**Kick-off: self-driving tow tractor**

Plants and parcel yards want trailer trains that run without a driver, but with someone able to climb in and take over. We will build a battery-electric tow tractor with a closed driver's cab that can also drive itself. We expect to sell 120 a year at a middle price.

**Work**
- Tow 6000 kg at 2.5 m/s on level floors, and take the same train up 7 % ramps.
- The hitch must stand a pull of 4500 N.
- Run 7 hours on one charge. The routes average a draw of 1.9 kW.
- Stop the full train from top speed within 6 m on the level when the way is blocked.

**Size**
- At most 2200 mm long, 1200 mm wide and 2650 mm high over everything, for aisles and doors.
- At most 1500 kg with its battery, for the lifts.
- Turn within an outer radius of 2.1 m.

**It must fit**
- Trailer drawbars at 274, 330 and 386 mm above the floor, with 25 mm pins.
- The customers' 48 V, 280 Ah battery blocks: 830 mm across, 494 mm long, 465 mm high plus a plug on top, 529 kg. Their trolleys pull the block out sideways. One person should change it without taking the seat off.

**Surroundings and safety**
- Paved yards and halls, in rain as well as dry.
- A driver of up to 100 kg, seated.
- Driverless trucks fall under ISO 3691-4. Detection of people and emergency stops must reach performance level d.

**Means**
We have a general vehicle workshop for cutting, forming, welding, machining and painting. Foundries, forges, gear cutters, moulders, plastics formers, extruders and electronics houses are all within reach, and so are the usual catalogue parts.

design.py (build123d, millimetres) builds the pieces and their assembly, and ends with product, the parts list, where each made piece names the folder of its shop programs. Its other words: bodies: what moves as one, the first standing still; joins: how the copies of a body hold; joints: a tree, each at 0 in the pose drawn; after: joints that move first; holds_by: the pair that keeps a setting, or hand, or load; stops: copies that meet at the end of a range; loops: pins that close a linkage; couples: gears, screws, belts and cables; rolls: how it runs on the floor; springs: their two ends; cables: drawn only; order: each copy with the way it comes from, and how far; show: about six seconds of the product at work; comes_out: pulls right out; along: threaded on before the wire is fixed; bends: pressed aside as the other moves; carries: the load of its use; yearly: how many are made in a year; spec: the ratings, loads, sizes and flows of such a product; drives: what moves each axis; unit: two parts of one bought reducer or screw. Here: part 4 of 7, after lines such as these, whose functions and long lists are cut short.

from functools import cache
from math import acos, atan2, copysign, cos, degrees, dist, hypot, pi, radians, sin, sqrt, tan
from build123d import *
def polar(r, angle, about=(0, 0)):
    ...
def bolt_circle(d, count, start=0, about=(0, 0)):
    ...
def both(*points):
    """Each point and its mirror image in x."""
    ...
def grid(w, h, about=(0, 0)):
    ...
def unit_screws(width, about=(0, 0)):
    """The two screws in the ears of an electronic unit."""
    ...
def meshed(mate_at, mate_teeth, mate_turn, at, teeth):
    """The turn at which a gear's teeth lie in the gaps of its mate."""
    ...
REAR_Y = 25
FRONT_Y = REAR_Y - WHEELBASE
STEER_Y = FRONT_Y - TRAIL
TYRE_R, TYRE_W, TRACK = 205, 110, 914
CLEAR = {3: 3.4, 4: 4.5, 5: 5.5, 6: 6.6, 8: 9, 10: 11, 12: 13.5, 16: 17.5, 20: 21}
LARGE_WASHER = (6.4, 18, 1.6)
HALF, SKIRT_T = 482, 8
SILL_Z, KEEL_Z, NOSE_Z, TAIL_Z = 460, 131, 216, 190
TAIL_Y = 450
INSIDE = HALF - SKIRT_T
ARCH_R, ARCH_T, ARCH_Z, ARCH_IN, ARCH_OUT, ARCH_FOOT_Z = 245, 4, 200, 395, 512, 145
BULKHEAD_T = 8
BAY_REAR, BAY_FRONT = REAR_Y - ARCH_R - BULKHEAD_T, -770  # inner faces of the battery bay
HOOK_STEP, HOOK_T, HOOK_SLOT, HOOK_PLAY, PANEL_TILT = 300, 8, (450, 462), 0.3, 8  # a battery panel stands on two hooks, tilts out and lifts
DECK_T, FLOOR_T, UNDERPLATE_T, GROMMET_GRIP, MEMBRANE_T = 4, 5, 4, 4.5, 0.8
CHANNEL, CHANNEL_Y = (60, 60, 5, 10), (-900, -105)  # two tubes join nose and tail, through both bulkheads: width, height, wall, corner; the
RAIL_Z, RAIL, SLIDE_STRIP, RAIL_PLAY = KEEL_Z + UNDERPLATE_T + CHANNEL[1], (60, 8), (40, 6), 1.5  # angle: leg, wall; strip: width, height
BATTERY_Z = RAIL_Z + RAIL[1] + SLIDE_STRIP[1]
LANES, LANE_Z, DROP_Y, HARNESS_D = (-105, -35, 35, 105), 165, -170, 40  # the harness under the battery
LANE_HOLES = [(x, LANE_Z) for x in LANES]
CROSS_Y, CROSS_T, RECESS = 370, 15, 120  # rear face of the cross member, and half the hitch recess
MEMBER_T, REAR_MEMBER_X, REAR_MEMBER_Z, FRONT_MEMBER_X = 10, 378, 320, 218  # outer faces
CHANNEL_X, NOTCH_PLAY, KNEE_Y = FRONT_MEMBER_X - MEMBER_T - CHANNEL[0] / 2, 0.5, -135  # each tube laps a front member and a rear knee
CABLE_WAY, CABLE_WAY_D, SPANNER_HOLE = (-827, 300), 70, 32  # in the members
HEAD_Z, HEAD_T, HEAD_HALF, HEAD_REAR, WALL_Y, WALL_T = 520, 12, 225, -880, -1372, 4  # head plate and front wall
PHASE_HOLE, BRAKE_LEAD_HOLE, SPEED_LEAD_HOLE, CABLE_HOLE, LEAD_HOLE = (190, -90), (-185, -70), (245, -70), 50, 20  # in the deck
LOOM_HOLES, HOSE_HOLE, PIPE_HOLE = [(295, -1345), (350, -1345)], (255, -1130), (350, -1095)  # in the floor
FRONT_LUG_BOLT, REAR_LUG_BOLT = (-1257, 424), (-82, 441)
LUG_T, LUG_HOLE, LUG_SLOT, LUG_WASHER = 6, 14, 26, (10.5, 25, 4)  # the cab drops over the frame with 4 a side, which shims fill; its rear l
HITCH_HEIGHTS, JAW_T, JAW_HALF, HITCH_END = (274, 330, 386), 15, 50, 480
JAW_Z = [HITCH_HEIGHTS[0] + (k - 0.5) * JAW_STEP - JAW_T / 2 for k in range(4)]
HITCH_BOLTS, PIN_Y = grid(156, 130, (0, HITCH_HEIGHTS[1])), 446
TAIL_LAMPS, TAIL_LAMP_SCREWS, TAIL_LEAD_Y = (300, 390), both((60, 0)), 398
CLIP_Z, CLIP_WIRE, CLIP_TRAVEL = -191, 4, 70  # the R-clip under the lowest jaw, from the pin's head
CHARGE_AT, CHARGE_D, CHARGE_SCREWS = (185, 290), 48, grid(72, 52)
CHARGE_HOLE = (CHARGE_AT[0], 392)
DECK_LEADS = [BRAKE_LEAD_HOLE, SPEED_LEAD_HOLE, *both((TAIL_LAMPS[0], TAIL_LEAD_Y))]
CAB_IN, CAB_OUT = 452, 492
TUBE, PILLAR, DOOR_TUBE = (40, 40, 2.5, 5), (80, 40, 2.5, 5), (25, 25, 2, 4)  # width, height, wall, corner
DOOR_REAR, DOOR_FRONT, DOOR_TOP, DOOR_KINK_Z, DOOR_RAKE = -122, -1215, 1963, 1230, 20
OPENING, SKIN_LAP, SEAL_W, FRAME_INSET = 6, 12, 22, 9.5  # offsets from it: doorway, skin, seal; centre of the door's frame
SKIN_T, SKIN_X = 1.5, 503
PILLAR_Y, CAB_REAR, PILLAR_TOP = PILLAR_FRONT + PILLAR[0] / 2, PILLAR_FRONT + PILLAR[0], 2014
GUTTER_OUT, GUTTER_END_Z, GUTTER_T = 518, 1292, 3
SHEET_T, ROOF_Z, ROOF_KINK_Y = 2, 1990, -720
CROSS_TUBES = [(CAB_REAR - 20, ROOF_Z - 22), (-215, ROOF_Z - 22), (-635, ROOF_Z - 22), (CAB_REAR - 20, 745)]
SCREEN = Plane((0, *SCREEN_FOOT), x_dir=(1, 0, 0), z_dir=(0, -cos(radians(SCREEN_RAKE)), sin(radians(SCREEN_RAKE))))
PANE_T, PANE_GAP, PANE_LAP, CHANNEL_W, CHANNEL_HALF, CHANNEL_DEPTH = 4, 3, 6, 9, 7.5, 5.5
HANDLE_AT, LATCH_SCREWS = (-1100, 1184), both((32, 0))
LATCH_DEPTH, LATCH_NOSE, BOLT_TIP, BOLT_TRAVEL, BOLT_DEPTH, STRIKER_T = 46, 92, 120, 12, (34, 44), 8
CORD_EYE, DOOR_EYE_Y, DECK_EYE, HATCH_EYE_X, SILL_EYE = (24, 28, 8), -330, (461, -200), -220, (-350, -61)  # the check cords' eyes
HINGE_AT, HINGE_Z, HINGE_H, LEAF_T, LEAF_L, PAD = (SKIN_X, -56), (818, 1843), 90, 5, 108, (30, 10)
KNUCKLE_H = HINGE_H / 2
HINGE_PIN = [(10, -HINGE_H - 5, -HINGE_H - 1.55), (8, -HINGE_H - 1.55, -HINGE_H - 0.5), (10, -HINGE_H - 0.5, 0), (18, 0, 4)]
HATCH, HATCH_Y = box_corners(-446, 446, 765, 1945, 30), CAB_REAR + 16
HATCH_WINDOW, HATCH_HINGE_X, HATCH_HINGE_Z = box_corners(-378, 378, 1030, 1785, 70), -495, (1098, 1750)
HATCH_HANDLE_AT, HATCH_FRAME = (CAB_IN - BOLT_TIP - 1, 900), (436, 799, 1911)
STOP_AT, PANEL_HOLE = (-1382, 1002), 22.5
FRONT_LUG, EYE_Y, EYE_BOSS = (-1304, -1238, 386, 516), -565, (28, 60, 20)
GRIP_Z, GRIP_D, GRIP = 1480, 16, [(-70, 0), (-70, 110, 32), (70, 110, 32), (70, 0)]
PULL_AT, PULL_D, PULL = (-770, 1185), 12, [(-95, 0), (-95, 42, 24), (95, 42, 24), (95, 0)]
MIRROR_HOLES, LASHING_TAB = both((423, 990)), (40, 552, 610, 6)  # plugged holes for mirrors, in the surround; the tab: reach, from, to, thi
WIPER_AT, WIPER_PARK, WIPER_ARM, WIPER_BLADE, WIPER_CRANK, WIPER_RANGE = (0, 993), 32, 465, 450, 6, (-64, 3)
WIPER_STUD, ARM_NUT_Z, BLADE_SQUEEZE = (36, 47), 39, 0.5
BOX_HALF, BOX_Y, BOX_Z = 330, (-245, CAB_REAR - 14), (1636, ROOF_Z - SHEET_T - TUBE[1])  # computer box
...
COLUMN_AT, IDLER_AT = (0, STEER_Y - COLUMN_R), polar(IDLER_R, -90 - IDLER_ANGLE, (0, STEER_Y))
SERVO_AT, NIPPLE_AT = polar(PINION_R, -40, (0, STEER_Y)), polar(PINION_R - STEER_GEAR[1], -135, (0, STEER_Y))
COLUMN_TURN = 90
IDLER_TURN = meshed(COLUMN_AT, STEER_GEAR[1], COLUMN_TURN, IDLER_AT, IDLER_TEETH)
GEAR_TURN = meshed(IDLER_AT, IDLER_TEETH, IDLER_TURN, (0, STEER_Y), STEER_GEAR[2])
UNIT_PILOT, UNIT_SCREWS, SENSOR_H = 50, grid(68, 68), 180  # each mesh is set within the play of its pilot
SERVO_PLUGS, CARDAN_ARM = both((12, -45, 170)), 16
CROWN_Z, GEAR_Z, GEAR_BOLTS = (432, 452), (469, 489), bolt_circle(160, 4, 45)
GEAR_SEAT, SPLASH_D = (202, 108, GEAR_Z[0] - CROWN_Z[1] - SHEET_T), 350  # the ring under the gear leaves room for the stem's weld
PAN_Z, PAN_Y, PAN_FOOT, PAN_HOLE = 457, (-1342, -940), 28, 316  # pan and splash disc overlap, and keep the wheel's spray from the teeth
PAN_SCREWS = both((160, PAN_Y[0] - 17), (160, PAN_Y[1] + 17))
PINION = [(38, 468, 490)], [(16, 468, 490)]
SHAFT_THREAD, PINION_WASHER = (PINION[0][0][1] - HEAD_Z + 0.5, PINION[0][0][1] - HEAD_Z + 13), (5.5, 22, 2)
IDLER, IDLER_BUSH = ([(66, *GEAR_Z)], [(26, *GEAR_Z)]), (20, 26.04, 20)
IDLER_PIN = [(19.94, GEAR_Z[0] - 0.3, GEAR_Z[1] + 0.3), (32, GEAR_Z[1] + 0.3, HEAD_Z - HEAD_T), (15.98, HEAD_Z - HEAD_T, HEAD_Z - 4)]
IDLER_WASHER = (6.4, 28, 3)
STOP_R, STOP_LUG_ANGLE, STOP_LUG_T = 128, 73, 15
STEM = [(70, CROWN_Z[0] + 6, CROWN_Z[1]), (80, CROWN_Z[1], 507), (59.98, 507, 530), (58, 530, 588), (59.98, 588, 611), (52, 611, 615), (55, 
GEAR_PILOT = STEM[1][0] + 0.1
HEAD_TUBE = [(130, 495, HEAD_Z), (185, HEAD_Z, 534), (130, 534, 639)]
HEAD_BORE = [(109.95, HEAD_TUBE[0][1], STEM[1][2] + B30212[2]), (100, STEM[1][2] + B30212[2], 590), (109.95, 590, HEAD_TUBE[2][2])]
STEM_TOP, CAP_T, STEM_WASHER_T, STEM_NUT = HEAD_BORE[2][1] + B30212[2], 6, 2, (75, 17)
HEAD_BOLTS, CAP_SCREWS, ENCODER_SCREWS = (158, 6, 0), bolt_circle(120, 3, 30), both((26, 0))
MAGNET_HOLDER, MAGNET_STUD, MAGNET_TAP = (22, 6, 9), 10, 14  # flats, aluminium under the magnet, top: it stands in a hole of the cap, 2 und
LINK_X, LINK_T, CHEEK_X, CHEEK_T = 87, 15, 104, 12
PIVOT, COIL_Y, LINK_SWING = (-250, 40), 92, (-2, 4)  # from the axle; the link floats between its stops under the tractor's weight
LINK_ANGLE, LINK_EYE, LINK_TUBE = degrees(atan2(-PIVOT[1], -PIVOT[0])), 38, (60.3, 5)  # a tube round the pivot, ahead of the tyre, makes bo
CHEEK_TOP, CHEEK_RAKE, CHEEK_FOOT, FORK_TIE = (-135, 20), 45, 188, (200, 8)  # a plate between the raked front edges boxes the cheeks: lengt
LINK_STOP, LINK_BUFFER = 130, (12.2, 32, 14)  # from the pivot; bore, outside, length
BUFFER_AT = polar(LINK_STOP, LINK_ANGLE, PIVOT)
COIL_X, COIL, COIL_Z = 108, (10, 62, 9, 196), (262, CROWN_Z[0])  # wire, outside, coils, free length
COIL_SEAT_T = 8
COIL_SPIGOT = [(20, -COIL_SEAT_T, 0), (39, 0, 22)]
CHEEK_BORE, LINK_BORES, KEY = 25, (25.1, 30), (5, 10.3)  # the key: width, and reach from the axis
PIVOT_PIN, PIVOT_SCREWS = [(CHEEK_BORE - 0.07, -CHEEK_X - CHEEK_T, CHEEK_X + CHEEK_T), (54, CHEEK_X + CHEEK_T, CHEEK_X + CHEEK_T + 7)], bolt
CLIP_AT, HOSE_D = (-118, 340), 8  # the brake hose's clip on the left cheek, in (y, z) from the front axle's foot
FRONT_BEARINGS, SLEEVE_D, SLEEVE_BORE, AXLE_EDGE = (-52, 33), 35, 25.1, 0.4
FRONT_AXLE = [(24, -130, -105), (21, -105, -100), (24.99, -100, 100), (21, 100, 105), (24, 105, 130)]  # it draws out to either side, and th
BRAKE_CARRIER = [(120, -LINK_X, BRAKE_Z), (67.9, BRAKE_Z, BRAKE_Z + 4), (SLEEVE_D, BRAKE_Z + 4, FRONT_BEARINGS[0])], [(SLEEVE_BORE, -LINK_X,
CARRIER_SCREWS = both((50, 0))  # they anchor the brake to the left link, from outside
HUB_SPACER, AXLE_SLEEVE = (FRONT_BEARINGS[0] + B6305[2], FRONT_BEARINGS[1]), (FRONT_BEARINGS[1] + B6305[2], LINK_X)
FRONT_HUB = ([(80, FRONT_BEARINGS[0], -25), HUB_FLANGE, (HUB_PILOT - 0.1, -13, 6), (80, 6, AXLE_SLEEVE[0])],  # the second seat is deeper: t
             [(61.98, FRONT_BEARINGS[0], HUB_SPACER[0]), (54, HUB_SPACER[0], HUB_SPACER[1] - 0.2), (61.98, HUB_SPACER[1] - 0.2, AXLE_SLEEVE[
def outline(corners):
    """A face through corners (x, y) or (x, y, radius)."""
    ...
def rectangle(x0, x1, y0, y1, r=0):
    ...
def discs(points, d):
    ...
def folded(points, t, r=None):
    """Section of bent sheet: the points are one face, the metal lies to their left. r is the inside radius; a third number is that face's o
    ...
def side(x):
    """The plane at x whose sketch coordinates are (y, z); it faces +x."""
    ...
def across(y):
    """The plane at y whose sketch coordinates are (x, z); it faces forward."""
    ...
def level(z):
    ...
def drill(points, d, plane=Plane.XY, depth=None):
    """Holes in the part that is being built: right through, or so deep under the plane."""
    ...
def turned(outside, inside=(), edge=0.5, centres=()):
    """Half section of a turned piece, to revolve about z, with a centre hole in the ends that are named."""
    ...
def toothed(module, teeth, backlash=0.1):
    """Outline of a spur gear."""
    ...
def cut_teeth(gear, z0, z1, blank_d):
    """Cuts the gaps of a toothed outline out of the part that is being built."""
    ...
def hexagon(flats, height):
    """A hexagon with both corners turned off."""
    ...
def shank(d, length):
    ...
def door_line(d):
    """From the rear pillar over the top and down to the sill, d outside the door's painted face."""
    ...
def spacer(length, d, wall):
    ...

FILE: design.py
@cache
def make_cheek():
    """In (y, z) from the front axle's foot. Both pivot bores are reamed in line once the fork is welded."""
    (low, high), (front, rear), top, pivot = LINK_SWING, CHEEK_TOP, CROWN_Z[0], (PIVOT[0], TYRE_R + PIVOT[1])
    with BuildPart() as part:
        extrude(outline([(front - (top - CHEEK_FOOT) * tan(radians(CHEEK_RAKE)), CHEEK_FOOT, 52), (-75, CHEEK_FOOT, 30), (-75, TYRE_R + 100, 80), (rear, top), (front, top)]), amount=CHEEK_T)
        drill([pivot], CHEEK_BORE)
        drill([(pivot[0] + y, pivot[1] + z) for y, z in PIVOT_SCREWS] + [CLIP_AT], 6)
        drill([polar(LINK_STOP, LINK_ANGLE + (low + high) / 2, pivot)], LINK_BUFFER[1] + 2 * LINK_STOP * sin(radians((high - low) / 2)))
    return part.part


@cache
def make_fork_tie():
    with BuildPart() as part:
        extrude(rectangle(-CHEEK_X, CHEEK_X, 0, FORK_TIE[0]), amount=FORK_TIE[1])
    return part.part


@cache
def make_link():
    """From the axle: x points aft. The bores of both links are reamed in line once they are welded to their tube."""
    seat = COIL_Z[0] - COIL_SEAT_T - TYRE_R
    eye = [(*polar(LINK_EYE * sqrt(2), LINK_ANGLE + turn, PIVOT), LINK_EYE - 2) for turn in (135, -135)]
    with BuildPart() as part:
        extrude(outline([*eye, (-90, -26, 60), (-45, -58, 25), (45, -58, 30), (COIL_Y + 34, 15, 20), (COIL_Y + 34, seat), (50, seat), (45, 58, 8), (-120, 58, 80)]), amount=LINK_T)
        drill([(0, 0)], LINK_BORES[0])
        drill([PIVOT], LINK_BORES[1])
        drill([BUFFER_AT], 12)
        drill(CARRIER_SCREWS, CLEAR[10])
    return part.part


@cache
def make_link_tube():
    return spacer(2 * LINK_X, *LINK_TUBE)


@cache
def make_brake_carrier():
    """It comes out with wheel and brake, and spaces the left bearing from its link."""
    with BuildPart() as part:
        revolve(turned(*BRAKE_CARRIER))
        drill(BRAKE_SCREWS, 8)
        drill(CARRIER_SCREWS, 10)
    return part.part


@cache
def make_coil_seat():
    with BuildPart() as part:
        extrude(rectangle(-32, 32, -34, 34, 8), amount=COIL_SEAT_T)
        drill([(0, 0)], 20.4)
    return part.part


@cache
def make_coil_spigot():
    with BuildPart() as part:
        revolve(turned(COIL_SPIGOT, edge=1))
    return part.part


@cache
def make_coil_spring():
    wire, outside = COIL[:2]
    return spacer(COIL_Z[1] - COIL_Z[0], outside, wire)


@cache
def make_pivot_bush():
    length = CHEEK_X - LINK_X - 0.5
    with BuildPart() as part:
        revolve(turned([(LINK_BORES[1] + 0.03, 0, LINK_T), (38, LINK_T, length)], [(CHEEK_BORE, 0, length)]))
    return part.part


@cache
def make_pivot_pin():
    with BuildPart() as part:
        revolve(turned(PIVOT_PIN, centres=["-Z"]))
        drill(PIVOT_SCREWS, CLEAR[6])
    return part.part


@cache
def make_front_axle():
    with BuildPart() as part:
        revolve(turned(FRONT_AXLE, edge=AXLE_EDGE, centres=["+Z"]))
    return part.part


@cache
def make_hub_spacer():
    with BuildPart() as part:
        revolve(turned([(SLEEVE_D, *HUB_SPACER)], [(SLEEVE_BORE, *HUB_SPACER)]))
    return part.part


@cache
def make_axle_sleeve():
    with BuildPart() as part:
        revolve(turned([(SLEEVE_D, *AXLE_SLEEVE)], [(SLEEVE_BORE, *AXLE_SLEEVE)]))
    return part.part


@cache
def make_hose_clip():
    """A lined P-clip: z = 0 is the cheek, and the hose runs along x, below the screw."""
    r = HOSE_D / 2
    with BuildPart() as part:
        extrude(side(0) * (discs([(-16, r + 2)], HOSE_D + 4) + rectangle(-16, 7, 0, 2) - discs([(-16, r + 2)], HOSE_D)), amount=7, both=True)
        drill([(0, 0)], CLEAR[6])
    return part.part


@cache
def make_front_hub():
    with BuildPart() as part:
        revolve(turned(*FRONT_HUB))
        drill(WHEEL_BOLTS, 12)
    return part.part


@cache
def make_stem():
    """Welded to the crown on both sides: a 6 fillet round its shoulder, and another in the recess below."""
    with BuildPart() as part:
        revolve(turned(STEM))
        drill([(0, 0)], 8, level(STEM[-1][2]), MAGNET_TAP)
    return part.part


@cache
def make_stem_magnet():
    """Its holder keeps it off the steel, and its stud centres it."""
    flats, base, top = MAGNET_HOLDER
    with BuildPart() as part:
        add(hexagon(flats, base))
        extrude(discs([(0, 0)], flats - 1), amount=top)
        revolve(shank(8, MAGNET_STUD))
    return part.part


@cache
def make_head_tube():
    with BuildPart() as part:
        revolve(turned(HEAD_TUBE, HEAD_BORE))
        drill(bolt_circle(*HEAD_BOLTS), CLEAR[10])
        drill(CAP_SCREWS, 5, level(HEAD_TUBE[-1][2]), 10)
    return part.part


@cache
def make_stem_nut():
    """It sets the bearings' preload; four slots for the hook spanner."""
    d, height = STEM_NUT
    with BuildPart() as part:
        revolve(turned([(d, 0, height)], [(STEM[-1][0], 0, height)]))
        with BuildSketch():
            with PolarLocations(d / 2, 4):
                Rectangle(6, 7)
        extrude(amount=height, mode=Mode.SUBTRACT)
    return part.part


@cache
def make_head_cap():
    with BuildPart() as part:
        extrude(discs([(0, 0)], HEAD_TUBE[0][0] + 4), amount=CAP_T)
        drill(CAP_SCREWS, CLEAR[5])
        drill(ENCODER_SCREWS, 5)
        drill([(0, 0)], MAGNET_HOLDER[0] + 6)
    return part.part


@cache
def make_encoder():
    with BuildPart() as part:
        extrude(rectangle(-33, 33, -9, 9, 8), amount=4)
        extrude(discs([(0, 0)], 38), amount=26)
        drill(ENCODER_SCREWS, CLEAR[5])
    return part.part


@cache
def make_steering_gear():
    with BuildPart() as part:
        extrude(Rot(0, 0, GEAR_TURN) * toothed(*STEER_GEAR[::2], STEER_BACKLASH), amount=GEAR_Z[1] - GEAR_Z[0])
        drill([(0, 0)], GEAR_PILOT)
        drill(GEAR_BOLTS, CLEAR[10])
        drill([(0, STOP_R)], 12)
    return part.part


def gear_ring(d, t):
    with BuildPart() as part:
        extrude(discs([(0, 0)], d) - discs([(0, 0)], GEAR_SEAT[1]), amount=t)
        drill(GEAR_BOLTS, CLEAR[10])
    return part.part


@cache
def make_splash_disc():
    return gear_ring(SPLASH_D, SHEET_T)


@cache
def make_gear_seat():
    return gear_ring(*GEAR_SEAT[::2])


@cache
def make_gear_pan():
    """It hangs from the head plate, between the front members; the gear passes through its hole."""
    (front, rear), top = PAN_Y, HEAD_Z - HEAD_T - SHEET_T
    with BuildPart() as part:
        extrude(side(0) * folded([(front - PAN_FOOT, top), (front - SHEET_T, top), (front - SHEET_T, PAN_Z), (rear + SHEET_T, PAN_Z), (rear + SHEET_T, top), (rear + PAN_FOOT, top)], SHEET_T),
                amount=FRONT_MEMBER_X - MEMBER_T - 1, both=True)
        drill([(0, STEER_Y)], PAN_HOLE)
        drill(PAN_SCREWS, CLEAR[6])
    return part.part


@cache
def make_grease_nipple():
    with BuildPart() as part:
        add(hexagon(7, 3))
        revolve(Plane.XZ * outline([(0, 3), (2.2, 3), (2.2, 6), (3.2, 7.5, 1), (2, 10), (0, 10)]))
        revolve(shank(6, 5.5))
        drill([(0, 0)], 2)
    return part.part


@cache
def make_idler():
    (d, z0, z1), = IDLER[0]
    with BuildPart() as part:
        revolve(turned(*IDLER))
        cut_teeth(toothed(STEER_GEAR[0], IDLER_TEETH, STEER_BACKLASH), z0, z1, d)
    return part.part


@cache
def make_idler_pin():
    """Its spigot is plug welded in the head plate."""
    with BuildPart() as part:
        revolve(turned(IDLER_PIN))
        drill([(0, 0)], 6, level(IDLER_PIN[0][1] + 13), 13)
    return part.part


def pinion_key(play=0):
    return rectangle(0, KEY[1] - play, -KEY[0] / 2, KEY[0] / 2)


@cache
def make_steering_pinion():
    (d, z0, z1), = PINION[0]
    with BuildPart() as part:
        revolve(turned(*PINION))
        cut_teeth(toothed(*STEER_GEAR[:2], STEER_BACKLASH), z0, z1, d)
        extrude(level(z0) * pinion_key(), amount=z1 - z0, mode=Mode.SUBTRACT)
    return part.part


def flanged_unit(steps, shaft_top):
    """A housing on a square flange with a pilot; z = 0 is the head plate."""
    with BuildPart() as part:
        extrude(rectangle(-43, 43, -43, 43, 8), amount=10)
        revolve(turned([(UNIT_PILOT, -8, 0), *steps], edge=1))
        revolve(turned([(20.1, -8, 15), (30.1, 15, 35), (20.1, 35, shaft_top)], edge=0), mode=Mode.SUBTRACT)
        drill(UNIT_SCREWS, CLEAR[6])
    return part.part


def output_shaft(top):
    """With its 5 mm key and M5 centre thread, for a pinion."""
    (d, z0, z1), = PINION[1]
    with BuildPart() as part:
        revolve(turned([(d - 0.02, z0 - HEAD_Z + 0.5, z1 - HEAD_Z), (20, z1 - HEAD_Z, 15.1), (30, 15.1, 34.9), (20, 34.9, top)]))
        extrude(level(z0 - HEAD_Z + 1) * pinion_key(0.2), amount=z1 - z0 - 2)
        drill([(0, 0)], 5, level(SHAFT_THREAD[1]), SHAFT_THREAD[1] - SHAFT_THREAD[0])
    return part.part


@cache
def make_servo():
    with BuildPart() as part:
        add(flanged_unit([(80, 0, 88)], 50))
        extrude(level(88) * rectangle(-31, 31, -31, 31, 7), amount=118)
        extrude(across(-31) * discs([p[::2] for p in SERVO_PLUGS], 16), amount=14)
    return part.part


@cache
def make_servo_shaft():
    return output_shaft(48)


@cache
def make_torque_sensor():
    return flanged_unit([(72, 0, 70), (40, 70, SENSOR_H)], SENSOR_H)


@cache
def make_lower_shaft():
    top = CARDAN_Z - HEAD_Z - YOKE_BORE[0]
    with BuildPart() as part:
        add(output_shaft(top))
        extrude(level(top) * rectangle(8, 11, -10, 10), amount=YOKE_BORE[0] - YOKE_BORE[1], mode=Mode.SUBTRACT)
    return part.part


@cache
def make_yoke():
    """The cross's centre is the origin, its pin lies along y, and the shaft comes from -z."""
    floor, mouth = YOKE_BORE
    with BuildPart() as part:
        extrude(level(-mouth) * discs([(0, 0)], 34), amount=mouth - floor + 3)
        for y in (19, -12.2):
            extrude(across(y) * outline([(-8, -30), (8, -30), (8, 8, 7.9), (-8, 8, 7.9)]), amount=6.8)
        extrude(level(-mouth) * (discs([(0, 0)], 20) - rectangle(8, 11, -10, 10)), amount=mouth - floor, mode=Mode.SUBTRACT)
        drill([(0, 0)], 8.06, across(0))
    return part.part


@cache
def make_cardan_cross():
    with BuildPart() as part:
        for plane in (side(0), across(0)):
            extrude(plane * discs([(0, 0)], 8), amount=19, both=True)
            extrude(plane * discs([(0, 0)], 11), amount=12.1, both=True)
        Box(13, 13, 13)
    return part.part


@cache
def make_column():
    """The jacket; z = 0 is the dash. Below its bearing the shaft has 4 of room all round."""
    top, (ball_z, ball) = WHEEL_ALONG - DASH_ALONG - 76, COLUMN_BALL
    with BuildPart() as part:
        extrude(rectangle(-60, 60, -32, 32, 14), amount=5)
        revolve(turned([(45, -30, top - 70), (74, top - 70, top - 20), (60, top - 20, top)], edge=5))
        stalk = Pos(0, 0, top - 42) * Rot(0, -9, -9)
        revolve(stalk * outline([(24, 0), (24, 6), (110, 6), (128, 11), (168, 11, 8), (168, 0)]), Axis.X.located(stalk))
        revolve(turned([(28, -30, ball_z - ball), (22, ball_z - ball, top)], edge=0), mode=Mode.SUBTRACT)
        with Locations((0, 0, ball_z)):
            Sphere(ball / 2 + 0.05, mode=Mode.SUBTRACT)
        drill(COLUMN_SCREWS, CLEAR[6], level(5), 5)
    return part.part


@cache
def make_column_shaft():
    foot, neck = YOKE_BORE[0] + YOKE_SLIP - DASH_ALONG, COLUMN_END - WHEEL_SEAT
    with BuildPart() as part:
        revolve(turned([(20, foot, neck), (17.98, neck, COLUMN_END)]))
        with Locations((0, 0, COLUMN_BALL[0])):
            Sphere(COLUMN_BALL[1] / 2)
        extrude(level(foot) * rectangle(8, 11, -10, 10), amount=YOKE_BORE[1] - YOKE_BORE[0], mode=Mode.SUBTRACT)
        extrude(level(neck) * rectangle(7, 10, -9, 9), amount=WHEEL_SEAT, mode=Mode.SUBTRACT)
        drill([(0, 0)], 8, level(COLUMN_END), 16)
    return part.part


# ======== Where the copies stand


def on(plane, points, turn=0):
    """A place at each point of a plane, with z along its normal."""
    base = plane.location if isinstance(plane, Plane) else plane
    return [base * Pos(*p) * Rot(0, 0, turn) for p in points]


def under(plane, points):
    """The same, with z against the normal."""
    return [place * FLIP for place in on(plane, points)]


def sides(outer, t):
    """A flat piece on the right and on the left, its outer face at that half width."""
    return [side(-outer).location, side(outer - t).location]


def outward(half, points):
    """A place at each point (y, z) on the right and on the left, with z pointing out."""
    return under(side(-half), points) + on(side(half), points)


def within(frames, places):
    return [frame * place for frame in frames for place in places]


HERE, FLIP = Location(), Rot(180, 0, 0)
ABOUT_FACE = Rot(0, 0, 180)
BAY_SIDES = [Pos(0, BATTERY_Y, 0) * ABOUT_FACE, Pos(0, BATTERY_Y, 0)]
KNOBS = within(BAY_SIDES, on(HOOD_SIDE, [(0, KNOB_UP)]))  # on the hood's outer face
BATTERY_CORNERS = [Plane((s * BATTERY[0] / 2, y, 0), x_dir=(0, s, 0), z_dir=(s, 0, 0)).location for s in (-1, 1) for y in STRIP_Y]  # z outward
TAIL_LAMP_AT, CHARGE_PLACE = under(across(TAIL_Y), both(TAIL_LAMPS)), under(across(TAIL_Y), [CHARGE_AT])
LEFT_DOOR = side(SKIN_X).location
RIGHT_DOOR = Plane((-SKIN_X, 0, 0), x_dir=(0, -1, 0), z_dir=(-1, 0, 0)).location
HATCH_FACE = Plane((0, HATCH_Y, 0), x_dir=(-1, 0, 0), z_dir=(0, 1, 0)).location
DOOR_TUBE_X = SKIN_X - SKIN_T - DOOR_TUBE[0] / 2
HATCH_TUBE_Y = HATCH_Y - SKIN_T - DOOR_TUBE[0] / 2
CAB_MID = (CAB_IN + CAB_OUT) / 2
PINS = [(s * HINGE_AT[0], HINGE_AT[1], z) for s in (-1, 1) for z in HINGE_Z] + [(HATCH_HINGE_X, HATCH_Y, z) for z in HATCH_HINGE_Z]


def hinge_plates(near, t):
    """Flat hinge pieces that lie from near to near + t outside the pins, with x pointing away from their door."""
    return ([Pos(*p) * side(-near - t).location for p in PINS[:2]] + [Pos(*p) * side(near).location for p in PINS[2:4]]
            + [Pos(*p) * Plane((0, near, 0), x_dir=(-1, 0, 0), z_dir=(0, 1, 0)).location for p in PINS[4:]])

HANDLES = [Plane((s * SKIN_X, *HANDLE_AT), x_dir=(0, -1, 0), z_dir=(s, 0, 0)).location for s in (-1, 1)]
HANDLES.append(Plane((HATCH_HANDLE_AT[0], HATCH_Y, HATCH_HANDLE_AT[1]), x_dir=(1, 0, 0), z_dir=(0, 1, 0)).location)
LATCHES = within(HANDLES, under(level(-SKIN_T), [(0, 0)]))
STOPS = under(side(-CAB_IN), [STOP_AT]) + on(side(CAB_IN), [STOP_AT])
GRIP_Y = door_line(OPENING)[2][0] + (GRIP_Z - door_line(OPENING)[2][1]) * tan(radians(DOOR_RAKE))
WIPER = SCREEN.location * Pos(*WIPER_AT)
WIPER_POSE = WIPER * Rot(0, 0, WIPER_PARK)
PILLAR_PORTS = [(PILLAR_Y, z) for z in PILLAR_HOLES]
BOX_BACK = across(BOX_Y[1] - SHEET_T)
MAST_FEET_AT, RACK_FEET_AT = ([(s * x, y) for s in (-1, 1) for y in feet] for x, feet in ((MAST_X, MAST_FEET), (RACK_X, RACK_FEET)))
RAIL_ENDS = [(x, y, z + PROFILE / 2) for x, ys, z in ((MAST_X, MAST_CROSS_Y, MAST_Z), (RACK_X, RACK_CROSS_Y, RACK_Z)) for y in ys]
RAIL_SEATS = [p for x, y, z in RAIL_ENDS for p in under(side(-x - PROFILE / 2), [(y, z)]) + on(side(x + PROFILE / 2), [(y, z)])]
EYES = [*[side(s * DOOR_TUBE_X - CORD_EYE[2] / 2).location * Pos(DOOR_EYE_Y, SILL_Z + 4 + DOOR_TUBE[0]) for s in (-1, 1)],
        across(HATCH_TUBE_Y + CORD_EYE[2] / 2).location * Pos(HATCH_EYE_X, HATCH_FRAME[1] + DOOR_TUBE[0] / 2),
        *[side(s * DECK_EYE[0] - CORD_EYE[2] / 2).location * Pos(DECK_EYE[1], SILL_Z) for s in (-1, 1)],
        across(SILL_EYE[1] + CORD_EYE[2] / 2).location * Pos(SILL_EYE[0], CROSS_TUBES[-1][1] + TUBE[1] / 2)]
COLUMN = Pos(*COLUMN_AT, CARDAN_Z) * Rot(-COLUMN_TILT, 0, 0)
DASH = COLUMN * Pos(0, 0, DASH_ALONG)
DASH_SWITCHES = on(DASH, [KEY_AT, RESET_AT, DASH_STOP_AT])
DISCONNECT = Pos(*DISCONNECT_AT, DISCONNECT_Z)
LAMPS = on(across(LAMP_Y), both(LAMP_AT))
SEAT_Z = BATTERY_HOOD[3]
TRAY_TOP = level(SILL_Z + TRAY_T)
FLOOR_UNITS = on(level(SILL_Z), [THROTTLE_AT, BRAKE_PEDAL_AT, ACTUATOR_AT])
SIDE_LASERS = on(across(BAY_FRONT - BULKHEAD_T), both((SIDE_LASER_X, 0)))
BOARD_POSTS = on(TRAY_TOP.location * Pos(*BOARD_AT), BOARD_HOLES)
AXLE = Pos(0, REAR_Y, TYRE_R) * side(0).location  # z to the left, x aft, y up
ENDS = [AXLE * FLIP, AXLE]  # z outward: right, left
CASE = AXLE * Rot(0, 0, CASE_TILT)
HALVES = [CASE * FLIP, CASE]
LAY, INPUT = CASE * Pos(LAY_X, 0), CASE * Pos(INPUT_X, 0)
DRIVE_SEATS = within(HALVES, [Pos(INPUT_X, 0, CASE_FACE)])
DRIVE_FACES = within(DRIVE_SEATS, [Pos(0, 0, DRIVE_Z)])
PLUG_PLACES = within(HALVES, on(level(PLUG_FACE), PLUGS))
FORK = Pos(0, STEER_Y, 0)
STEM_BEARINGS = [FORK * Pos(0, 0, STEM[1][2]), FORK * Pos(0, 0, STEM_TOP) * FLIP]
FRONT = Pos(0, FRONT_Y, TYRE_R) * Plane((0, 0, 0), x_dir=(0, -1, 0), z_dir=(-1, 0, 0)).location
WHEELS = [AXLE * Rot(0, 180, 0) * Pos(0, 0, HUB_Z), AXLE * Pos(0, 0, HUB_Z), FRONT]
BRAKES = within(WHEELS, [Pos(0, 0, BRAKE_Z)])
SHAFTS = within(WHEELS[:2], [Pos(0, 0, -HUB_Z)])
SPRING_SIDES = [Pos(s * SPRING_X, 0, 0) for s in (-1, 1)]
U_BOLT_LEGS = within(SPRING_SIDES, under(level(CLAMP_Z), grid(2 * U_BOLT_X, 2 * U_BOLT_R, (0, REAR_Y))))
HANGERS = within(SPRING_SIDES, sides(EYE_W / 2 + SHACKLE_T, SHACKLE_T))
EYE_BOLT_X, EYE_BOLTS = SPRING_X - EYE_W / 2 - SHACKLE_T, [*SPRING_EYES, SHACKLE_AT]
EYES_INSIDE = [p for at in EYE_BOLTS for p in on(side(-EYE_BOLT_X), [at]) + under(side(EYE_BOLT_X), [at])]
EYES_OUTSIDE = [p for at in EYE_BOLTS for p in under(side(EYE_BOLT_X - 2 * SPRING_X), [at]) + on(side(2 * SPRING_X - EYE_BOLT_X), [at])]
PIVOT_AT, FRONT_AXLE_AT, LINK_STOP_AT = ((FRONT_Y + y, TYRE_R + z) for y, z in (PIVOT, (0, 0), BUFFER_AT))
PIVOT_PLACE = under(side(0), [PIVOT_AT])  # the pin's head is on the right
COILS = both((COIL_X, FRONT_Y + COIL_Y))
UNITS = [Pos(*SERVO_AT, HEAD_Z), Pos(*COLUMN_AT, HEAD_Z)]
HOSE_CLIP = Pos(0, FRONT_Y, 0) * side(CHEEK_X + CHEEK_T).location * Pos(*CLIP_AT)
PINION_TURNS = [Rot(0, 0, meshed((0, STEER_Y), STEER_GEAR[2], GEAR_TURN, SERVO_AT, STEER_GEAR[1])), Rot(0, 0, COLUMN_TURN)]

AT = {
    "Nose skirt": [HERE],
    "Battery panel": sides(HALF, SKIRT_T),
    "Panel hook": within(BAY_SIDES, [across((HOOK_T + s * HOOK_STEP) / 2).location for s in (-1, 1)]),
    "Panel cover": BAY_SIDES,
    "Panel knob": within(KNOBS, [Pos(0, 0, SHEET_T)]),
    "Hood nut": within(KNOBS, [Pos(0, 0, -BATTERY_HOOD_WALL * cos(radians(HOOD_DRAFT)))]),
    "Left rear plate": [HERE],
    "Right rear plate": [HERE],
    "Wheel arch": sides(ARCH_OUT, ARCH_OUT - ARCH_IN),
    "Front bulkhead": [across(BAY_FRONT).location],
    "Rear bulkhead": [across(BAY_REAR + BULKHEAD_T).location],
    "Underplate": [Pos(0, 0, KEEL_Z)],
    "Floor channel": on(across(CHANNEL_Y[1]), both((CHANNEL_X, RAIL_Z - CHANNEL[1] / 2))),
    "Battery rail": [Pos(0, BATTERY[1] - RAIL_PLAY - RAIL[1], RAIL_Z), Pos(0, BATTERY[2] + RAIL_PLAY + RAIL[1], RAIL_Z) * ABOUT_FACE],
    "Rail foot": within(BATTERY_CORNERS, [Pos(0, 0, -RAIL_FOOT[1])]),
    "Slide strip": [Pos(0, y, RAIL_Z + RAIL[1]) for y in STRIP_Y],
    "Strip screw": [Pos(x, y, BATTERY_Z - STRIP_SINK) for y in STRIP_Y for x in STRIP_SCREWS],
    "Rear member": sides(REAR_MEMBER_X, MEMBER_T),
    "Rear knee": sides(FRONT_MEMBER_X, MEMBER_T),
    "Cross member": [across(CROSS_Y).location],
    "Recess wall": sides(RECESS + SKIRT_T, SKIRT_T),
    "Deck": [Pos(0, 0, SILL_Z - DECK_T)],
    "Front member": sides(FRONT_MEMBER_X, MEMBER_T),
    "Tie plate": [across(HEAD_REAR).location],
    "Head plate": [Pos(0, 0, HEAD_Z - HEAD_T)],
    "Stop lug": [Pos(0, STEER_Y, HEAD_Z - HEAD_T - STOP_LUG_T) * Rot(0, 0, s * STOP_LUG_ANGLE) * Pos(0, STOP_R) for s in (-1, 1)],
    "Idler pin": [Pos(*IDLER_AT)],
    "Floor": [Pos(0, 0, SILL_Z - FLOOR_T)],
    "Deck nut": under(level(SILL_Z - DECK_T), DECK_BOLTS),
    "Floor nut": under(level(SILL_Z - FLOOR_T), FLOOR_BOLTS),
    "Pedal nut": under(level(SILL_Z - FLOOR_T), PEDAL_BOLTS),
    "Cab nut": [p for at in (FRONT_LUG_BOLT, REAR_LUG_BOLT) for p in on(side(-INSIDE), [at]) + under(side(INSIDE), [at])],
    "Lead grommet": on(level(SILL_Z), [*DECK_LEADS, HOSE_HOLE, PIPE_HOLE]) + under(across(WALL_Y), LAMP_LEADS),
    "Harness grommet": on(level(SILL_Z), [(x, DROP_Y) for x in LANES] + [CHARGE_HOLE] + LOOM_HOLES),
    "Bulkhead grommet": on(across(BAY_FRONT - BULKHEAD_T), LANE_HOLES) + under(across(BAY_REAR + BULKHEAD_T), LANE_HOLES),
    "Member grommet": outward(FRONT_MEMBER_X, [CABLE_WAY]),
    "Phase grommet": on(level(SILL_Z), [PHASE_HOLE]),
    "Hitch plate": [across(CROSS_Y + JAW_T).location],
    "Hitch jaw": [Pos(0, 0, z) for z in JAW_Z],
    "Hitch bolt": under(across(CROSS_Y + JAW_T), HITCH_BOLTS),
    "Hitch nut": on(across(CROSS_Y - CROSS_T), HITCH_BOLTS),
    "Hitch pin": [Pos(0, PIN_Y, JAW_Z[-1] + JAW_T)],
    "Hitch clip": [Pos(0, PIN_Y, JAW_Z[-1] + JAW_T + CLIP_Z) * Rot(0, 0, -90)],
    "Charge socket": CHARGE_PLACE,
    "Charge screw": within(CHARGE_PLACE, on(level(5), CHARGE_SCREWS)),
    "Tail lamp": TAIL_LAMP_AT,
    "Tail lamp screw": within(TAIL_LAMP_AT, on(level(6), TAIL_LAMP_SCREWS)),

    "Hoop": [side(-CAB_MID).location, side(CAB_MID).location],
    "Pillar": [Pos(s * CAB_MID, PILLAR_Y, SILL_Z) * Rot(0, 0, 90 * s) for s in (-1, 1)],
    "Pillar cap": on(level(PILLAR_TOP), both((CAB_MID, PILLAR_Y)), 90),
    "Cross tube": on(side(-CAB_IN), CROSS_TUBES),
    "Front lug": sides(CAB_OUT, LUG_T),
    "Rear lug": sides(CAB_OUT, LUG_T),
    "Cab shim": outward(HALF, [FRONT_LUG_BOLT, REAR_LUG_BOLT]),
    "Cab washer": outward(CAB_OUT, [FRONT_LUG_BOLT, REAR_LUG_BOLT]),
    "Cab bolt": outward(CAB_OUT + LUG_WASHER[2], [FRONT_LUG_BOLT, REAR_LUG_BOLT]),
    "Gutter": sides(GUTTER_OUT, GUTTER_OUT - CAB_OUT),
    "Roof": [HERE],
    "Surround": [HERE],
    "Side panel": sides(CAB_IN, SHEET_T),
    "Cowl filler": [across(COWL_REAR + 3).location * Rot(0, 180, 0), across(COWL_REAR + 3 + SHEET_T).location],
    "Soffit": [Pos(0, 0, SOFFIT_Z)],
    "Brow seal": [Pos(0, 0, SOFFIT_Z)],
    "Rear wall": [across(CAB_REAR + SHEET_T).location],
    "Lashing tab": [Pos(0, CAB_REAR + SHEET_T, 0) * p for p in sides(CAB_OUT - 8, LASHING_TAB[3])],
    "Grab handle": [Plane((s * (CAB_IN + 13), GRIP_Y, GRIP_Z), x_dir=(0, *polar(1, 90 - DOOR_RAKE)), z_dir=(-1, 0, 0)).location for s in (-1, 1)],
    "Eye boss": on(level(ROOF_Z), both((CAB_IN - EYE_BOSS[0] / 2, EYE_Y))),
    "Lifting eye": on(level(ROOF_Z + EYE_BOSS[2]), both((CAB_IN - EYE_BOSS[0] / 2, EYE_Y))),
    "Windscreen gasket": [SCREEN.location],
    "Windscreen": [SCREEN.location],
    "Door skin": sides(SKIN_X, SKIN_T),
    "Door bow": [side(-DOOR_TUBE_X).location, side(DOOR_TUBE_X).location],
    "Door stile": on(level(SILL_Z + 4), both((DOOR_TUBE_X, DOOR_REAR - FRAME_INSET))),
    "Door rail": on(across(DOOR_REAR - FRAME_INSET - DOOR_TUBE[0] / 2), both((DOOR_TUBE_X, SILL_Z + 4 + DOOR_TUBE[0] / 2))),
    "Door pull": [Plane((s * (SKIN_X - SKIN_T), *PULL_AT), x_dir=(0, s, 0), z_dir=(0, 0, 1)).location for s in (-1, 1)],
    "Right door seal": [RIGHT_DOOR],
    "Left door seal": [LEFT_DOOR],
    "Right door gasket": [RIGHT_DOOR],
    "Left door gasket": [LEFT_DOOR],
    "Door glass": [side(1 - SKIN_X).location, LEFT_DOOR],
    "Right slider frame": [RIGHT_DOOR],
    "Left slider frame": [LEFT_DOOR],
    "Slider channel": sides(SKIN_X - CHANNEL_DEPTH, 0),
    "Front pane": sides(SKIN_X, PANE_T),
    "Rear pane": sides(SKIN_X - PANE_T - PANE_GAP, PANE_T),
    "Hatch skin": [across(HATCH_Y).location],
    "Hatch stile": on(level(HATCH_FRAME[1] - DOOR_TUBE[0] / 2), both((HATCH_FRAME[0], HATCH_TUBE_Y))),
    "Hatch rail": on(side(DOOR_TUBE[0] / 2 - HATCH_FRAME[0]), [(HATCH_TUBE_Y, z) for z in HATCH_FRAME[1:]]),
    "Hatch seal": [HATCH_FACE],
    "Hatch gasket": [HATCH_FACE],
    "Hatch glass": [HATCH_FACE],
    "Hinge leaf": hinge_plates(PAD[1], LEAF_T),
    "Hinge pad": hinge_plates(0, PAD[1]),
    "Hinge foot": on(across(CAB_REAR + LEAF_T), [(HATCH_HINGE_X, z) for z in HATCH_HINGE_Z]),
    "Door knuckle": [Pos(*p) for p in PINS],
    "Pillar knuckle": [Pos(x, y, z - KNUCKLE_H) for x, y, z in PINS],
    "Hinge pin": [Pos(x, y, z + KNUCKLE_H) for x, y, z in PINS],
    "Pin clip": [Pos(x, y, z + KNUCKLE_H + HINGE_PIN[1][1]) * Rot(0, 0, 180 * (x > 0)) for x, y, z in PINS[:4]] + [Pos(x, y, z + KNUCKLE_H + HINGE_PIN[1][1]) * Rot(0, 0, -90) for x, y, z in PINS[4:]],
    "Cord eye": EYES,
    "Handle": HANDLES,
    "Latch": LATCHES,
    "Latch bolt": LATCHES,
    "Latch screw": within(LATCHES, on(level(LATCH_DEPTH), LATCH_SCREWS)),
    "Striker": within(LATCHES, [Plane((BOLT_TIP + 1, 0, BOLT_DEPTH[0] - 3.2), x_dir=(0, 0, 1), z_dir=(-1, 0, 0)).location]),
    "Stop button": STOPS,
    "Switch nut": within(STOPS, under(level(-SHEET_T), [(0, 0)])) + within(DASH_SWITCHES, under(level(-DASH_T), [(0, 0)])),
    "Wiper motor": [WIPER],
    "Wiper spindle": [WIPER_POSE],
    "Arm nut": [WIPER_POSE * Pos(0, 0, ARM_NUT_Z)],
    "Wiper nut": [WIPER],
    "Mirror washer": on(SCREEN, MIRROR_HOLES),
    "Mirror screw": on(SCREEN.offset(WASHER_T), MIRROR_HOLES),
    "Mirror nut": under(SCREEN.offset(-SHEET_T), MIRROR_HOLES),
    "Wiper arm": [WIPER_POSE],
    "Wiper blade": [WIPER_POSE * Pos(0, -WIPER_ARM) * Rot(0, 0, -WIPER_CRANK)],
    "Computer box": [HERE],
    "Box end": sides(BOX_HALF + SHEET_T, SHEET_T),
    "Box lid": [across(BOX_Y[0]).location],
    "Lid screw": on(across(BOX_Y[0] - SKIN_T), BOX_SCREWS),
    "Box filter": under(level(BOX_Z[0]), [FILTER_AT]),
    "Filter screw": under(level(BOX_Z[0] - FILTER[2]), FILTER_BOLTS),
    "Box nut": under(across(BOX_Y[0] + SHEET_T), BOX_SCREWS) + under(across(BOX_Y[1]), BOX_UNIT_SCREWS) + on(level(BOX_Z[0] + SHEET_T), FILTER_BOLTS),
    "Box grommet": under(side(-BOX_HALF - SHEET_T), [BOX_PORT]) + on(side(BOX_HALF + SHEET_T), [BOX_PORT]),
    "Pillar grommet": on(side(-CAB_IN), PILLAR_PORTS) + under(side(CAB_IN), PILLAR_PORTS) + on(across(HOUSING_Y[0]), [(0, HOUSING_PORT_Z)]),
    "Computer": on(BOX_BACK, BOX_UNITS["Computer"][:1]),
    "Ethernet switch": on(BOX_BACK, BOX_UNITS["Ethernet switch"][:1]),
    "Radio": on(BOX_BACK, BOX_UNITS["Radio"][:1]),
    "Box unit screw": on(BOX_BACK.offset(4), BOX_UNIT_SCREWS),
    "Mast rail": [Pos(s * MAST_X, 0, MAST_Z + PROFILE / 2) for s in (-1, 1)],
    "Mast cross rail": on(side(PROFILE / 2 - MAST_X), [(y, MAST_Z + PROFILE / 2) for y in MAST_CROSS_Y]),
    "Rack rail": [Pos(s * RACK_X, 0, RACK_Z + PROFILE / 2) for s in (-1, 1)],
    "Rack cross rail": on(side(PROFILE / 2 - RACK_X), [(y, RACK_Z + PROFILE / 2) for y in RACK_CROSS_Y]),
    "Rail washer": RAIL_SEATS + on(level(MAST_Z + PROFILE), MAST_FEET_AT) + on(level(RACK_Z + PROFILE), RACK_FEET_AT),
    "Rail screw": within(RAIL_SEATS, [Pos(0, 0, WASHER_T)]),
    "Mast spacer": on(level(ROOF_Z), MAST_FEET_AT),
    "Rack spacer": on(level(ROOF_Z), RACK_FEET_AT),
    "Mast bolt": on(level(MAST_Z + PROFILE + WASHER_T), MAST_FEET_AT),
    "Rack bolt": on(level(RACK_Z + PROFILE + WASHER_T), RACK_FEET_AT),
    "Roof washer": under(level(ROOF_Z - SHEET_T), MAST_FEET_AT + RACK_FEET_AT),
    "Roof nut": under(level(ROOF_Z - SHEET_T - WASHER_T), MAST_FEET_AT + RACK_FEET_AT),
    "Mast foot": [Pos(0, 0, MAST_Z + PROFILE)],
    "Foot bolt": on(level(MAST_Z + PROFILE + PLATE_T), FOOT_BOLTS),
    "Foot nut": on(level(MAST_Z + PROFILE), FOOT_BOLTS),
    "Mast post": [Pos(0, POST_Y, MAST_Z + PROFILE + PLATE_T)],
    "Platform": [Pos(0, 0, PLATFORM_Z)],
    "Mast housing": [Pos(0, 0, PLATFORM_Z + PLATE_T)],
    "Housing back": on(across(HOUSING_Y[1]), [(0, PLATFORM_Z + PLATE_T)]),
    "Housing tab": [Pos(s * (HOUSING_HALF - 20), LIDAR_Y, HOUSING_TOP - TAB_T) * Rot(0, 0, 90 + 90 * s) for s in (-1, 1)],
    "Lead clamp": on(level(PLATFORM_Z + PLATE_T), [(0, LEAD_CLAMP_Y)]),
    "Lead clamp screw": on(level(PLATFORM_Z + PLATE_T + LEAD_CLAMP_H), LEAD_CLAMP_BOLTS),
    "Lead clamp nut": under(level(PLATFORM_Z), LEAD_CLAMP_BOLTS),
    "Sensor hood": [HERE],
    "Hood screw": on(level(HOUSING_TOP + HOUSING_T), LID_SCREWS),
    "Lidar": [Pos(0, LIDAR_Y, HOUSING_TOP + HOUSING_T)],
    "Lidar screw": under(level(HOUSING_TOP), [(x, LIDAR_Y + y) for x, y in LIDAR_SCREWS]),
    "Front scanner": on(HOOD.offset(-HOUSING_T), [(0, SCANNER_AT)]),
    "Scanner screw": on(HOOD, [(x, SCANNER_AT + y) for x, y in SCANNER_SCREWS]),
    "Gland": on(level(ROOF_Z), [ROOF_GLAND]),
    "Gland nut": under(level(ROOF_Z - SHEET_T), [ROOF_GLAND]),
    "Antenna": on(level(ROOF_Z), [ANTENNA_AT]),
    "Antenna nut": under(level(ROOF_Z - SHEET_T), [ANTENNA_AT]),
    "Cowl": [HERE],
    "Headlamp": LAMPS,
    "Lamp lens": LAMPS,
    "Indicator": [LAMPS[0] * ABOUT_FACE, LAMPS[1]],
    "Lamp nut": under(across(LAMP_Y + COWL_WALL + BRACKET_T), LAMP_BOLTS),
    "Lamp bracket": on(across(WALL_Y - WALL_T), both(LAMP_AT)),
    "Front wall": [across(WALL_Y).location],
    "Wall rib": sides(RIB_X, DASH_T),
    "Wall nut": on(across(WALL_Y - WALL_T), WALL_UNIT_SCREWS),
    "Dash": [HERE],
    "Guard": [HERE],
    "Guard screw": on(level(HEAD_Z + SHEET_T), GUARD_SCREWS),
    "Battery hood": [HERE],
    "Rear hood": [HERE],
    "Hood seal": [Plane((0, CAB_REAR + SHEET_T, 0), x_dir=(-1, 0, 0), z_dir=(0, 1, 0)).location],
    "Rim seal": [Pos(0, 0, SILL_Z)],
    "Hood bow": [side(s * BOW_X).location for s in (-1, 1)],
    "Rear hood washer": on(SLOPE, HOOD_SCREWS),
    "Rear hood screw": on(SLOPE.offset(LARGE_WASHER[2]), HOOD_SCREWS),
    "Seat strap": [Pos(s * STRAP_X, 0, 0) for s in (-1, 1)],
    "Strap bolt": on(level(SILL_Z + STRAP_T), [(s * STRAP_X, y) for s in (-1, 1) for y in STRAP_FEET]),
    "Disconnect bracket": [DISCONNECT],
    "Disconnect": [DISCONNECT],
    "Disconnect screw": on(DISCONNECT * Pos(0, 0, DISCONNECT_T), DISCONNECT_SCREWS),
    "Seat": [Pos(0, 0, SEAT_Z)],
    "Seat back": [Pos(0, BACK_PIVOT[0], SEAT_Z + BACK_PIVOT[1])],
    "Seat bolt": on(level(SEAT_Z + 5), SEAT_BOLTS),
    "Hand wheel": [COLUMN * Pos(0, 0, WHEEL_ALONG)],
    "Hand wheel screw": [DASH * Pos(0, 0, COLUMN_END + WHEEL_WEB)],
    "Display": [DASH * Pos(*DISPLAY_AT)],
    "Display screw": on(DASH * Pos(0, 0, 4), unit_screws(240, DISPLAY_AT)),
    "Key switch": DASH_SWITCHES[:1],
    "Reset button": DASH_SWITCHES[1:2],
    "Dash stop": DASH_SWITCHES[2:],
    "Junction box": under(across(WALL_Y), WALL_UNITS["Junction box"][:1]),
    "Horn": under(across(WALL_Y), WALL_UNITS["Horn"][:1]),
    "Wall screw": under(across(WALL_Y + 4), WALL_UNIT_SCREWS),
    "Throttle": FLOOR_UNITS[:1],
    "Brake pedal": FLOOR_UNITS[1:2],
    "Brake actuator": FLOOR_UNITS[2:],
    "Floor screw": within(FLOOR_UNITS, on(level(5), FLOOR_UNIT_SCREWS)),
    "Battery": [Pos(0, 0, BATTERY_Z)],
    "Battery plug": [Pos(PLUG_X, PLUG_Y, BATTERY_Z + PLUG_Z)],
    "Battery stop": BATTERY_CORNERS,
    "Battery bolt": within(BATTERY_CORNERS[:2], on(level(STOP_PLATE_T), [(0, z) for z in STOP_BOLT_Z])) + within(BATTERY_CORNERS[2:], [Pos(0, STOP_BOLT_Z[0], STOP_PLATE_T)]),
    "Tray": [Pos(0, 0, SILL_Z)],
    "Tray bolt": on(TRAY_TOP, TRAY_BOLTS),
    "Inverter": on(TRAY_TOP, [INVERTER_AT]),
    "Inverter screw": on(TRAY_TOP.offset(10), INVERTER_BOLTS),
    "Steering drive": on(TRAY_TOP, TRAY_UNITS["Steering drive"][:1]),
    "Sensor converter": on(TRAY_TOP, TRAY_UNITS["Sensor converter"][:1]),
    "Lamp converter": on(TRAY_TOP, TRAY_UNITS["Lamp converter"][:1]),
    "Safety relay": on(TRAY_TOP, TRAY_UNITS["Safety relay"][:1]),
    "Fuse box": on(TRAY_TOP, TRAY_UNITS["Fuse box"][:1]),
    "Contactor": on(TRAY_TOP, TRAY_UNITS["Contactor"][:1]),
    "Main fuse": on(TRAY_TOP, TRAY_UNITS["Main fuse"][:1]),
    "Charge fuse": on(TRAY_TOP, TRAY_UNITS["Charge fuse"][:1]),
    "Tray screw": on(TRAY_TOP.offset(4), TRAY_SCREWS),
    "Standoff": BOARD_POSTS,
    "Vehicle board": on(TRAY_TOP.offset(STANDOFF_H), [BOARD_AT]),
    "Board screw": within(BOARD_POSTS, [Pos(0, 0, STANDOFF_H + BOARD_T)]),
    "Side laser": SIDE_LASERS,
    "Laser screw": within(SIDE_LASERS, on(level(5), SIDE_LASER_SCREWS)),
    "Tyre": WHEELS,
    "Rim": WHEELS,
    "Wheel bolt": within(WHEELS, on(level(RIM_DISC), WHEEL_BOLTS)),
    "Drum": WHEELS,
    "Drum brake": BRAKES,
    "Brake screw": within(BRAKES, on(level(4), BRAKE_SCREWS)),
    "Gear case": HALVES,
    "Case bolt": on(HALVES[0] * Pos(0, 0, CASE_EAR_H), CASE_BOLTS),
    "Case nut": on(HALVES[1] * Pos(0, 0, CASE_EAR_H), CASE_BOLTS),
    "Dowel": on(CASE * Pos(0, 0, -15), CASE_DOWELS),
    "Breather": PLUG_PLACES[2:3],
    "Oil plug": PLUG_PLACES[:2] + PLUG_PLACES[3:],
    "Input shaft": [INPUT],
    "Input inner ring": within(HALVES, [Pos(INPUT_X, 0, CASE_FLOOR)]),
    "Input outer ring": within(HALVES, [Pos(INPUT_X, 0, CASE_FLOOR)]),
    "Input seal": within(HALVES, [Pos(INPUT_X, 0, INPUT_SEAT[1][2] - 6)]),
    "Layshaft": [LAY],
    "Lay wheel": [LAY],
    "Lay inner ring": within(HALVES, [Pos(LAY_X, 0, CASE_FLOOR)]),
    "Lay outer ring": within(HALVES, [Pos(LAY_X, 0, CASE_FLOOR)]),
    "Final wheel": [CASE],
    "Final bolt": under(CASE * Pos(0, 0, FINAL_WHEEL[0][0][1]), FINAL_BOLTS),
    "Differential": [CASE],
    "Side gear": SHAFTS,
    "Carrier shim": within(HALVES, [Pos(0, 0, CUP_Z)]),
    "Carrier cone": within(HALVES, [Pos(0, 0, CASE_FLOOR)]),
    "Carrier cup": within(HALVES, [Pos(0, 0, CASE_FLOOR)]),
    "Drive flange": DRIVE_SEATS,
    "Drive flange screw": within(DRIVE_SEATS, on(level(DRIVE_FLANGE[1][1][1]), MOTOR_SCREWS)),
    "Motor": DRIVE_FACES[1:],
    "Rotor": DRIVE_FACES[1:],
    "Parking brake": DRIVE_FACES[:1],
    "Brake disc": DRIVE_FACES[:1],
    "Motor screw": within(DRIVE_FACES, on(level(SHIELD_T), DRIVE_BOLTS)),
    "Axle flange": HALVES,
    "Flange screw": within(HALVES, on(level(AXLE_FLANGE[0][1][2]), FLANGE_SCREWS)),
    "Axle tube": within(ENDS, [Pos(0, 0, AXLE_TUBE[2])]),
    "Axle end": ENDS,
    "Axle seal": within(ENDS, [Pos(0, 0, AXLE_FLANGE[1][0][1])]),
    "Half shaft": SHAFTS,
    "Wheel inner ring": within(ENDS, [Pos(0, 0, BEARING_Z)]),
    "Wheel outer ring": within(ENDS, [Pos(0, 0, BEARING_Z)]),
    "Rear hub": WHEELS[:2],
    "Hub nut": within(WHEELS[:2], [Pos(0, 0, REAR_HUB[1][1][1])]),
    "Spring seat": [AXLE * Pos(0, 0, s * SPRING_X - SADDLE_T / 2) for s in (-1, 1)],
    "Leaf spring": SPRING_SIDES,
    "Spring clamp": within(SPRING_SIDES, [Pos(0, REAR_Y, CLAMP_Z)]),
    "U-bolt": [AXLE * Pos(0, 0, s * SPRING_X + k * U_BOLT_X) for s in (-1, 1) for k in (-1, 1)],
    "Clamp nut": U_BOLT_LEGS,
    "Front hanger": HANGERS,
    "Rear hanger": under(across(SHACKLE_AT[0]), both((SPRING_X, SHACKLE_AT[1]))),
    "Shackle bush": within(SPRING_SIDES, on(side(0), [SHACKLE_AT])),
    "Shackle": HANGERS,
    "Eye bolt": EYES_OUTSIDE[:2] + EYES_INSIDE[2:],  # the front pair goes in through the rear members
    "Eye nut": EYES_INSIDE[:2] + EYES_OUTSIDE[2:],
    "Bump plate": on(level(REAR_MEMBER_Z - MEMBER_T), both((BUMP_X, REAR_Y))),
    "Bump stop": under(level(REAR_MEMBER_Z - MEMBER_T), both((BUMP_X, REAR_Y))),
    "Crown": [FORK * Pos(0, 0, CROWN_Z[0])],
    "Cheek": [Pos(0, FRONT_Y, 0) * p for p in sides(CHEEK_X + CHEEK_T, CHEEK_T)],
    "Fork tie": [Pos(0, FRONT_Y + CHEEK_TOP[0], CROWN_Z[0]) * Rot(-90 - CHEEK_RAKE, 0, 0)],
    "Stem": [FORK],
    "Splash disc": [FORK * Pos(0, 0, CROWN_Z[1])],
    "Gear seat": [FORK * Pos(0, 0, CROWN_Z[1] + SHEET_T)],
    "Steering gear": [FORK * Pos(0, 0, GEAR_Z[0])],
    "Gear screw": on(FORK * Pos(0, 0, GEAR_Z[1]), GEAR_BOLTS),
    "Stop screw": on(FORK * Pos(0, 0, GEAR_Z[1]), [(0, STOP_R)]),
    "Gear pan": [HERE],
    "Pan screw": under(level(HEAD_Z - HEAD_T - SHEET_T), PAN_SCREWS),
    "Grease nipple": on(level(HEAD_Z), [NIPPLE_AT]),
    "Idler": [Pos(*IDLER_AT) * Rot(0, 0, IDLER_TURN)],
    "Idler bush": [Pos(*IDLER_AT, GEAR_Z[0])],
    "Idler washer": under(level(IDLER_PIN[0][1]), [IDLER_AT]),
    "Idler screw": under(level(IDLER_PIN[0][1] - IDLER_WASHER[2]), [IDLER_AT]),
    "Head tube": [FORK],
    "Head bolt": on(FORK * Pos(0, 0, HEAD_TUBE[1][2]), bolt_circle(*HEAD_BOLTS)),
    "Stem cone": STEM_BEARINGS,
    "Stem cup": STEM_BEARINGS,
    "Stem seal": [FORK * Pos(0, 0, HEAD_BORE[0][1] + 1)],
    "Stem washer": [FORK * Pos(0, 0, STEM_TOP)],
    "Stem nut": [FORK * Pos(0, 0, STEM_TOP + STEM_WASHER_T)],
    "Stem magnet": [FORK * Pos(0, 0, STEM[-1][2])],
    "Head cap": [FORK * Pos(0, 0, HEAD_TUBE[2][2])],
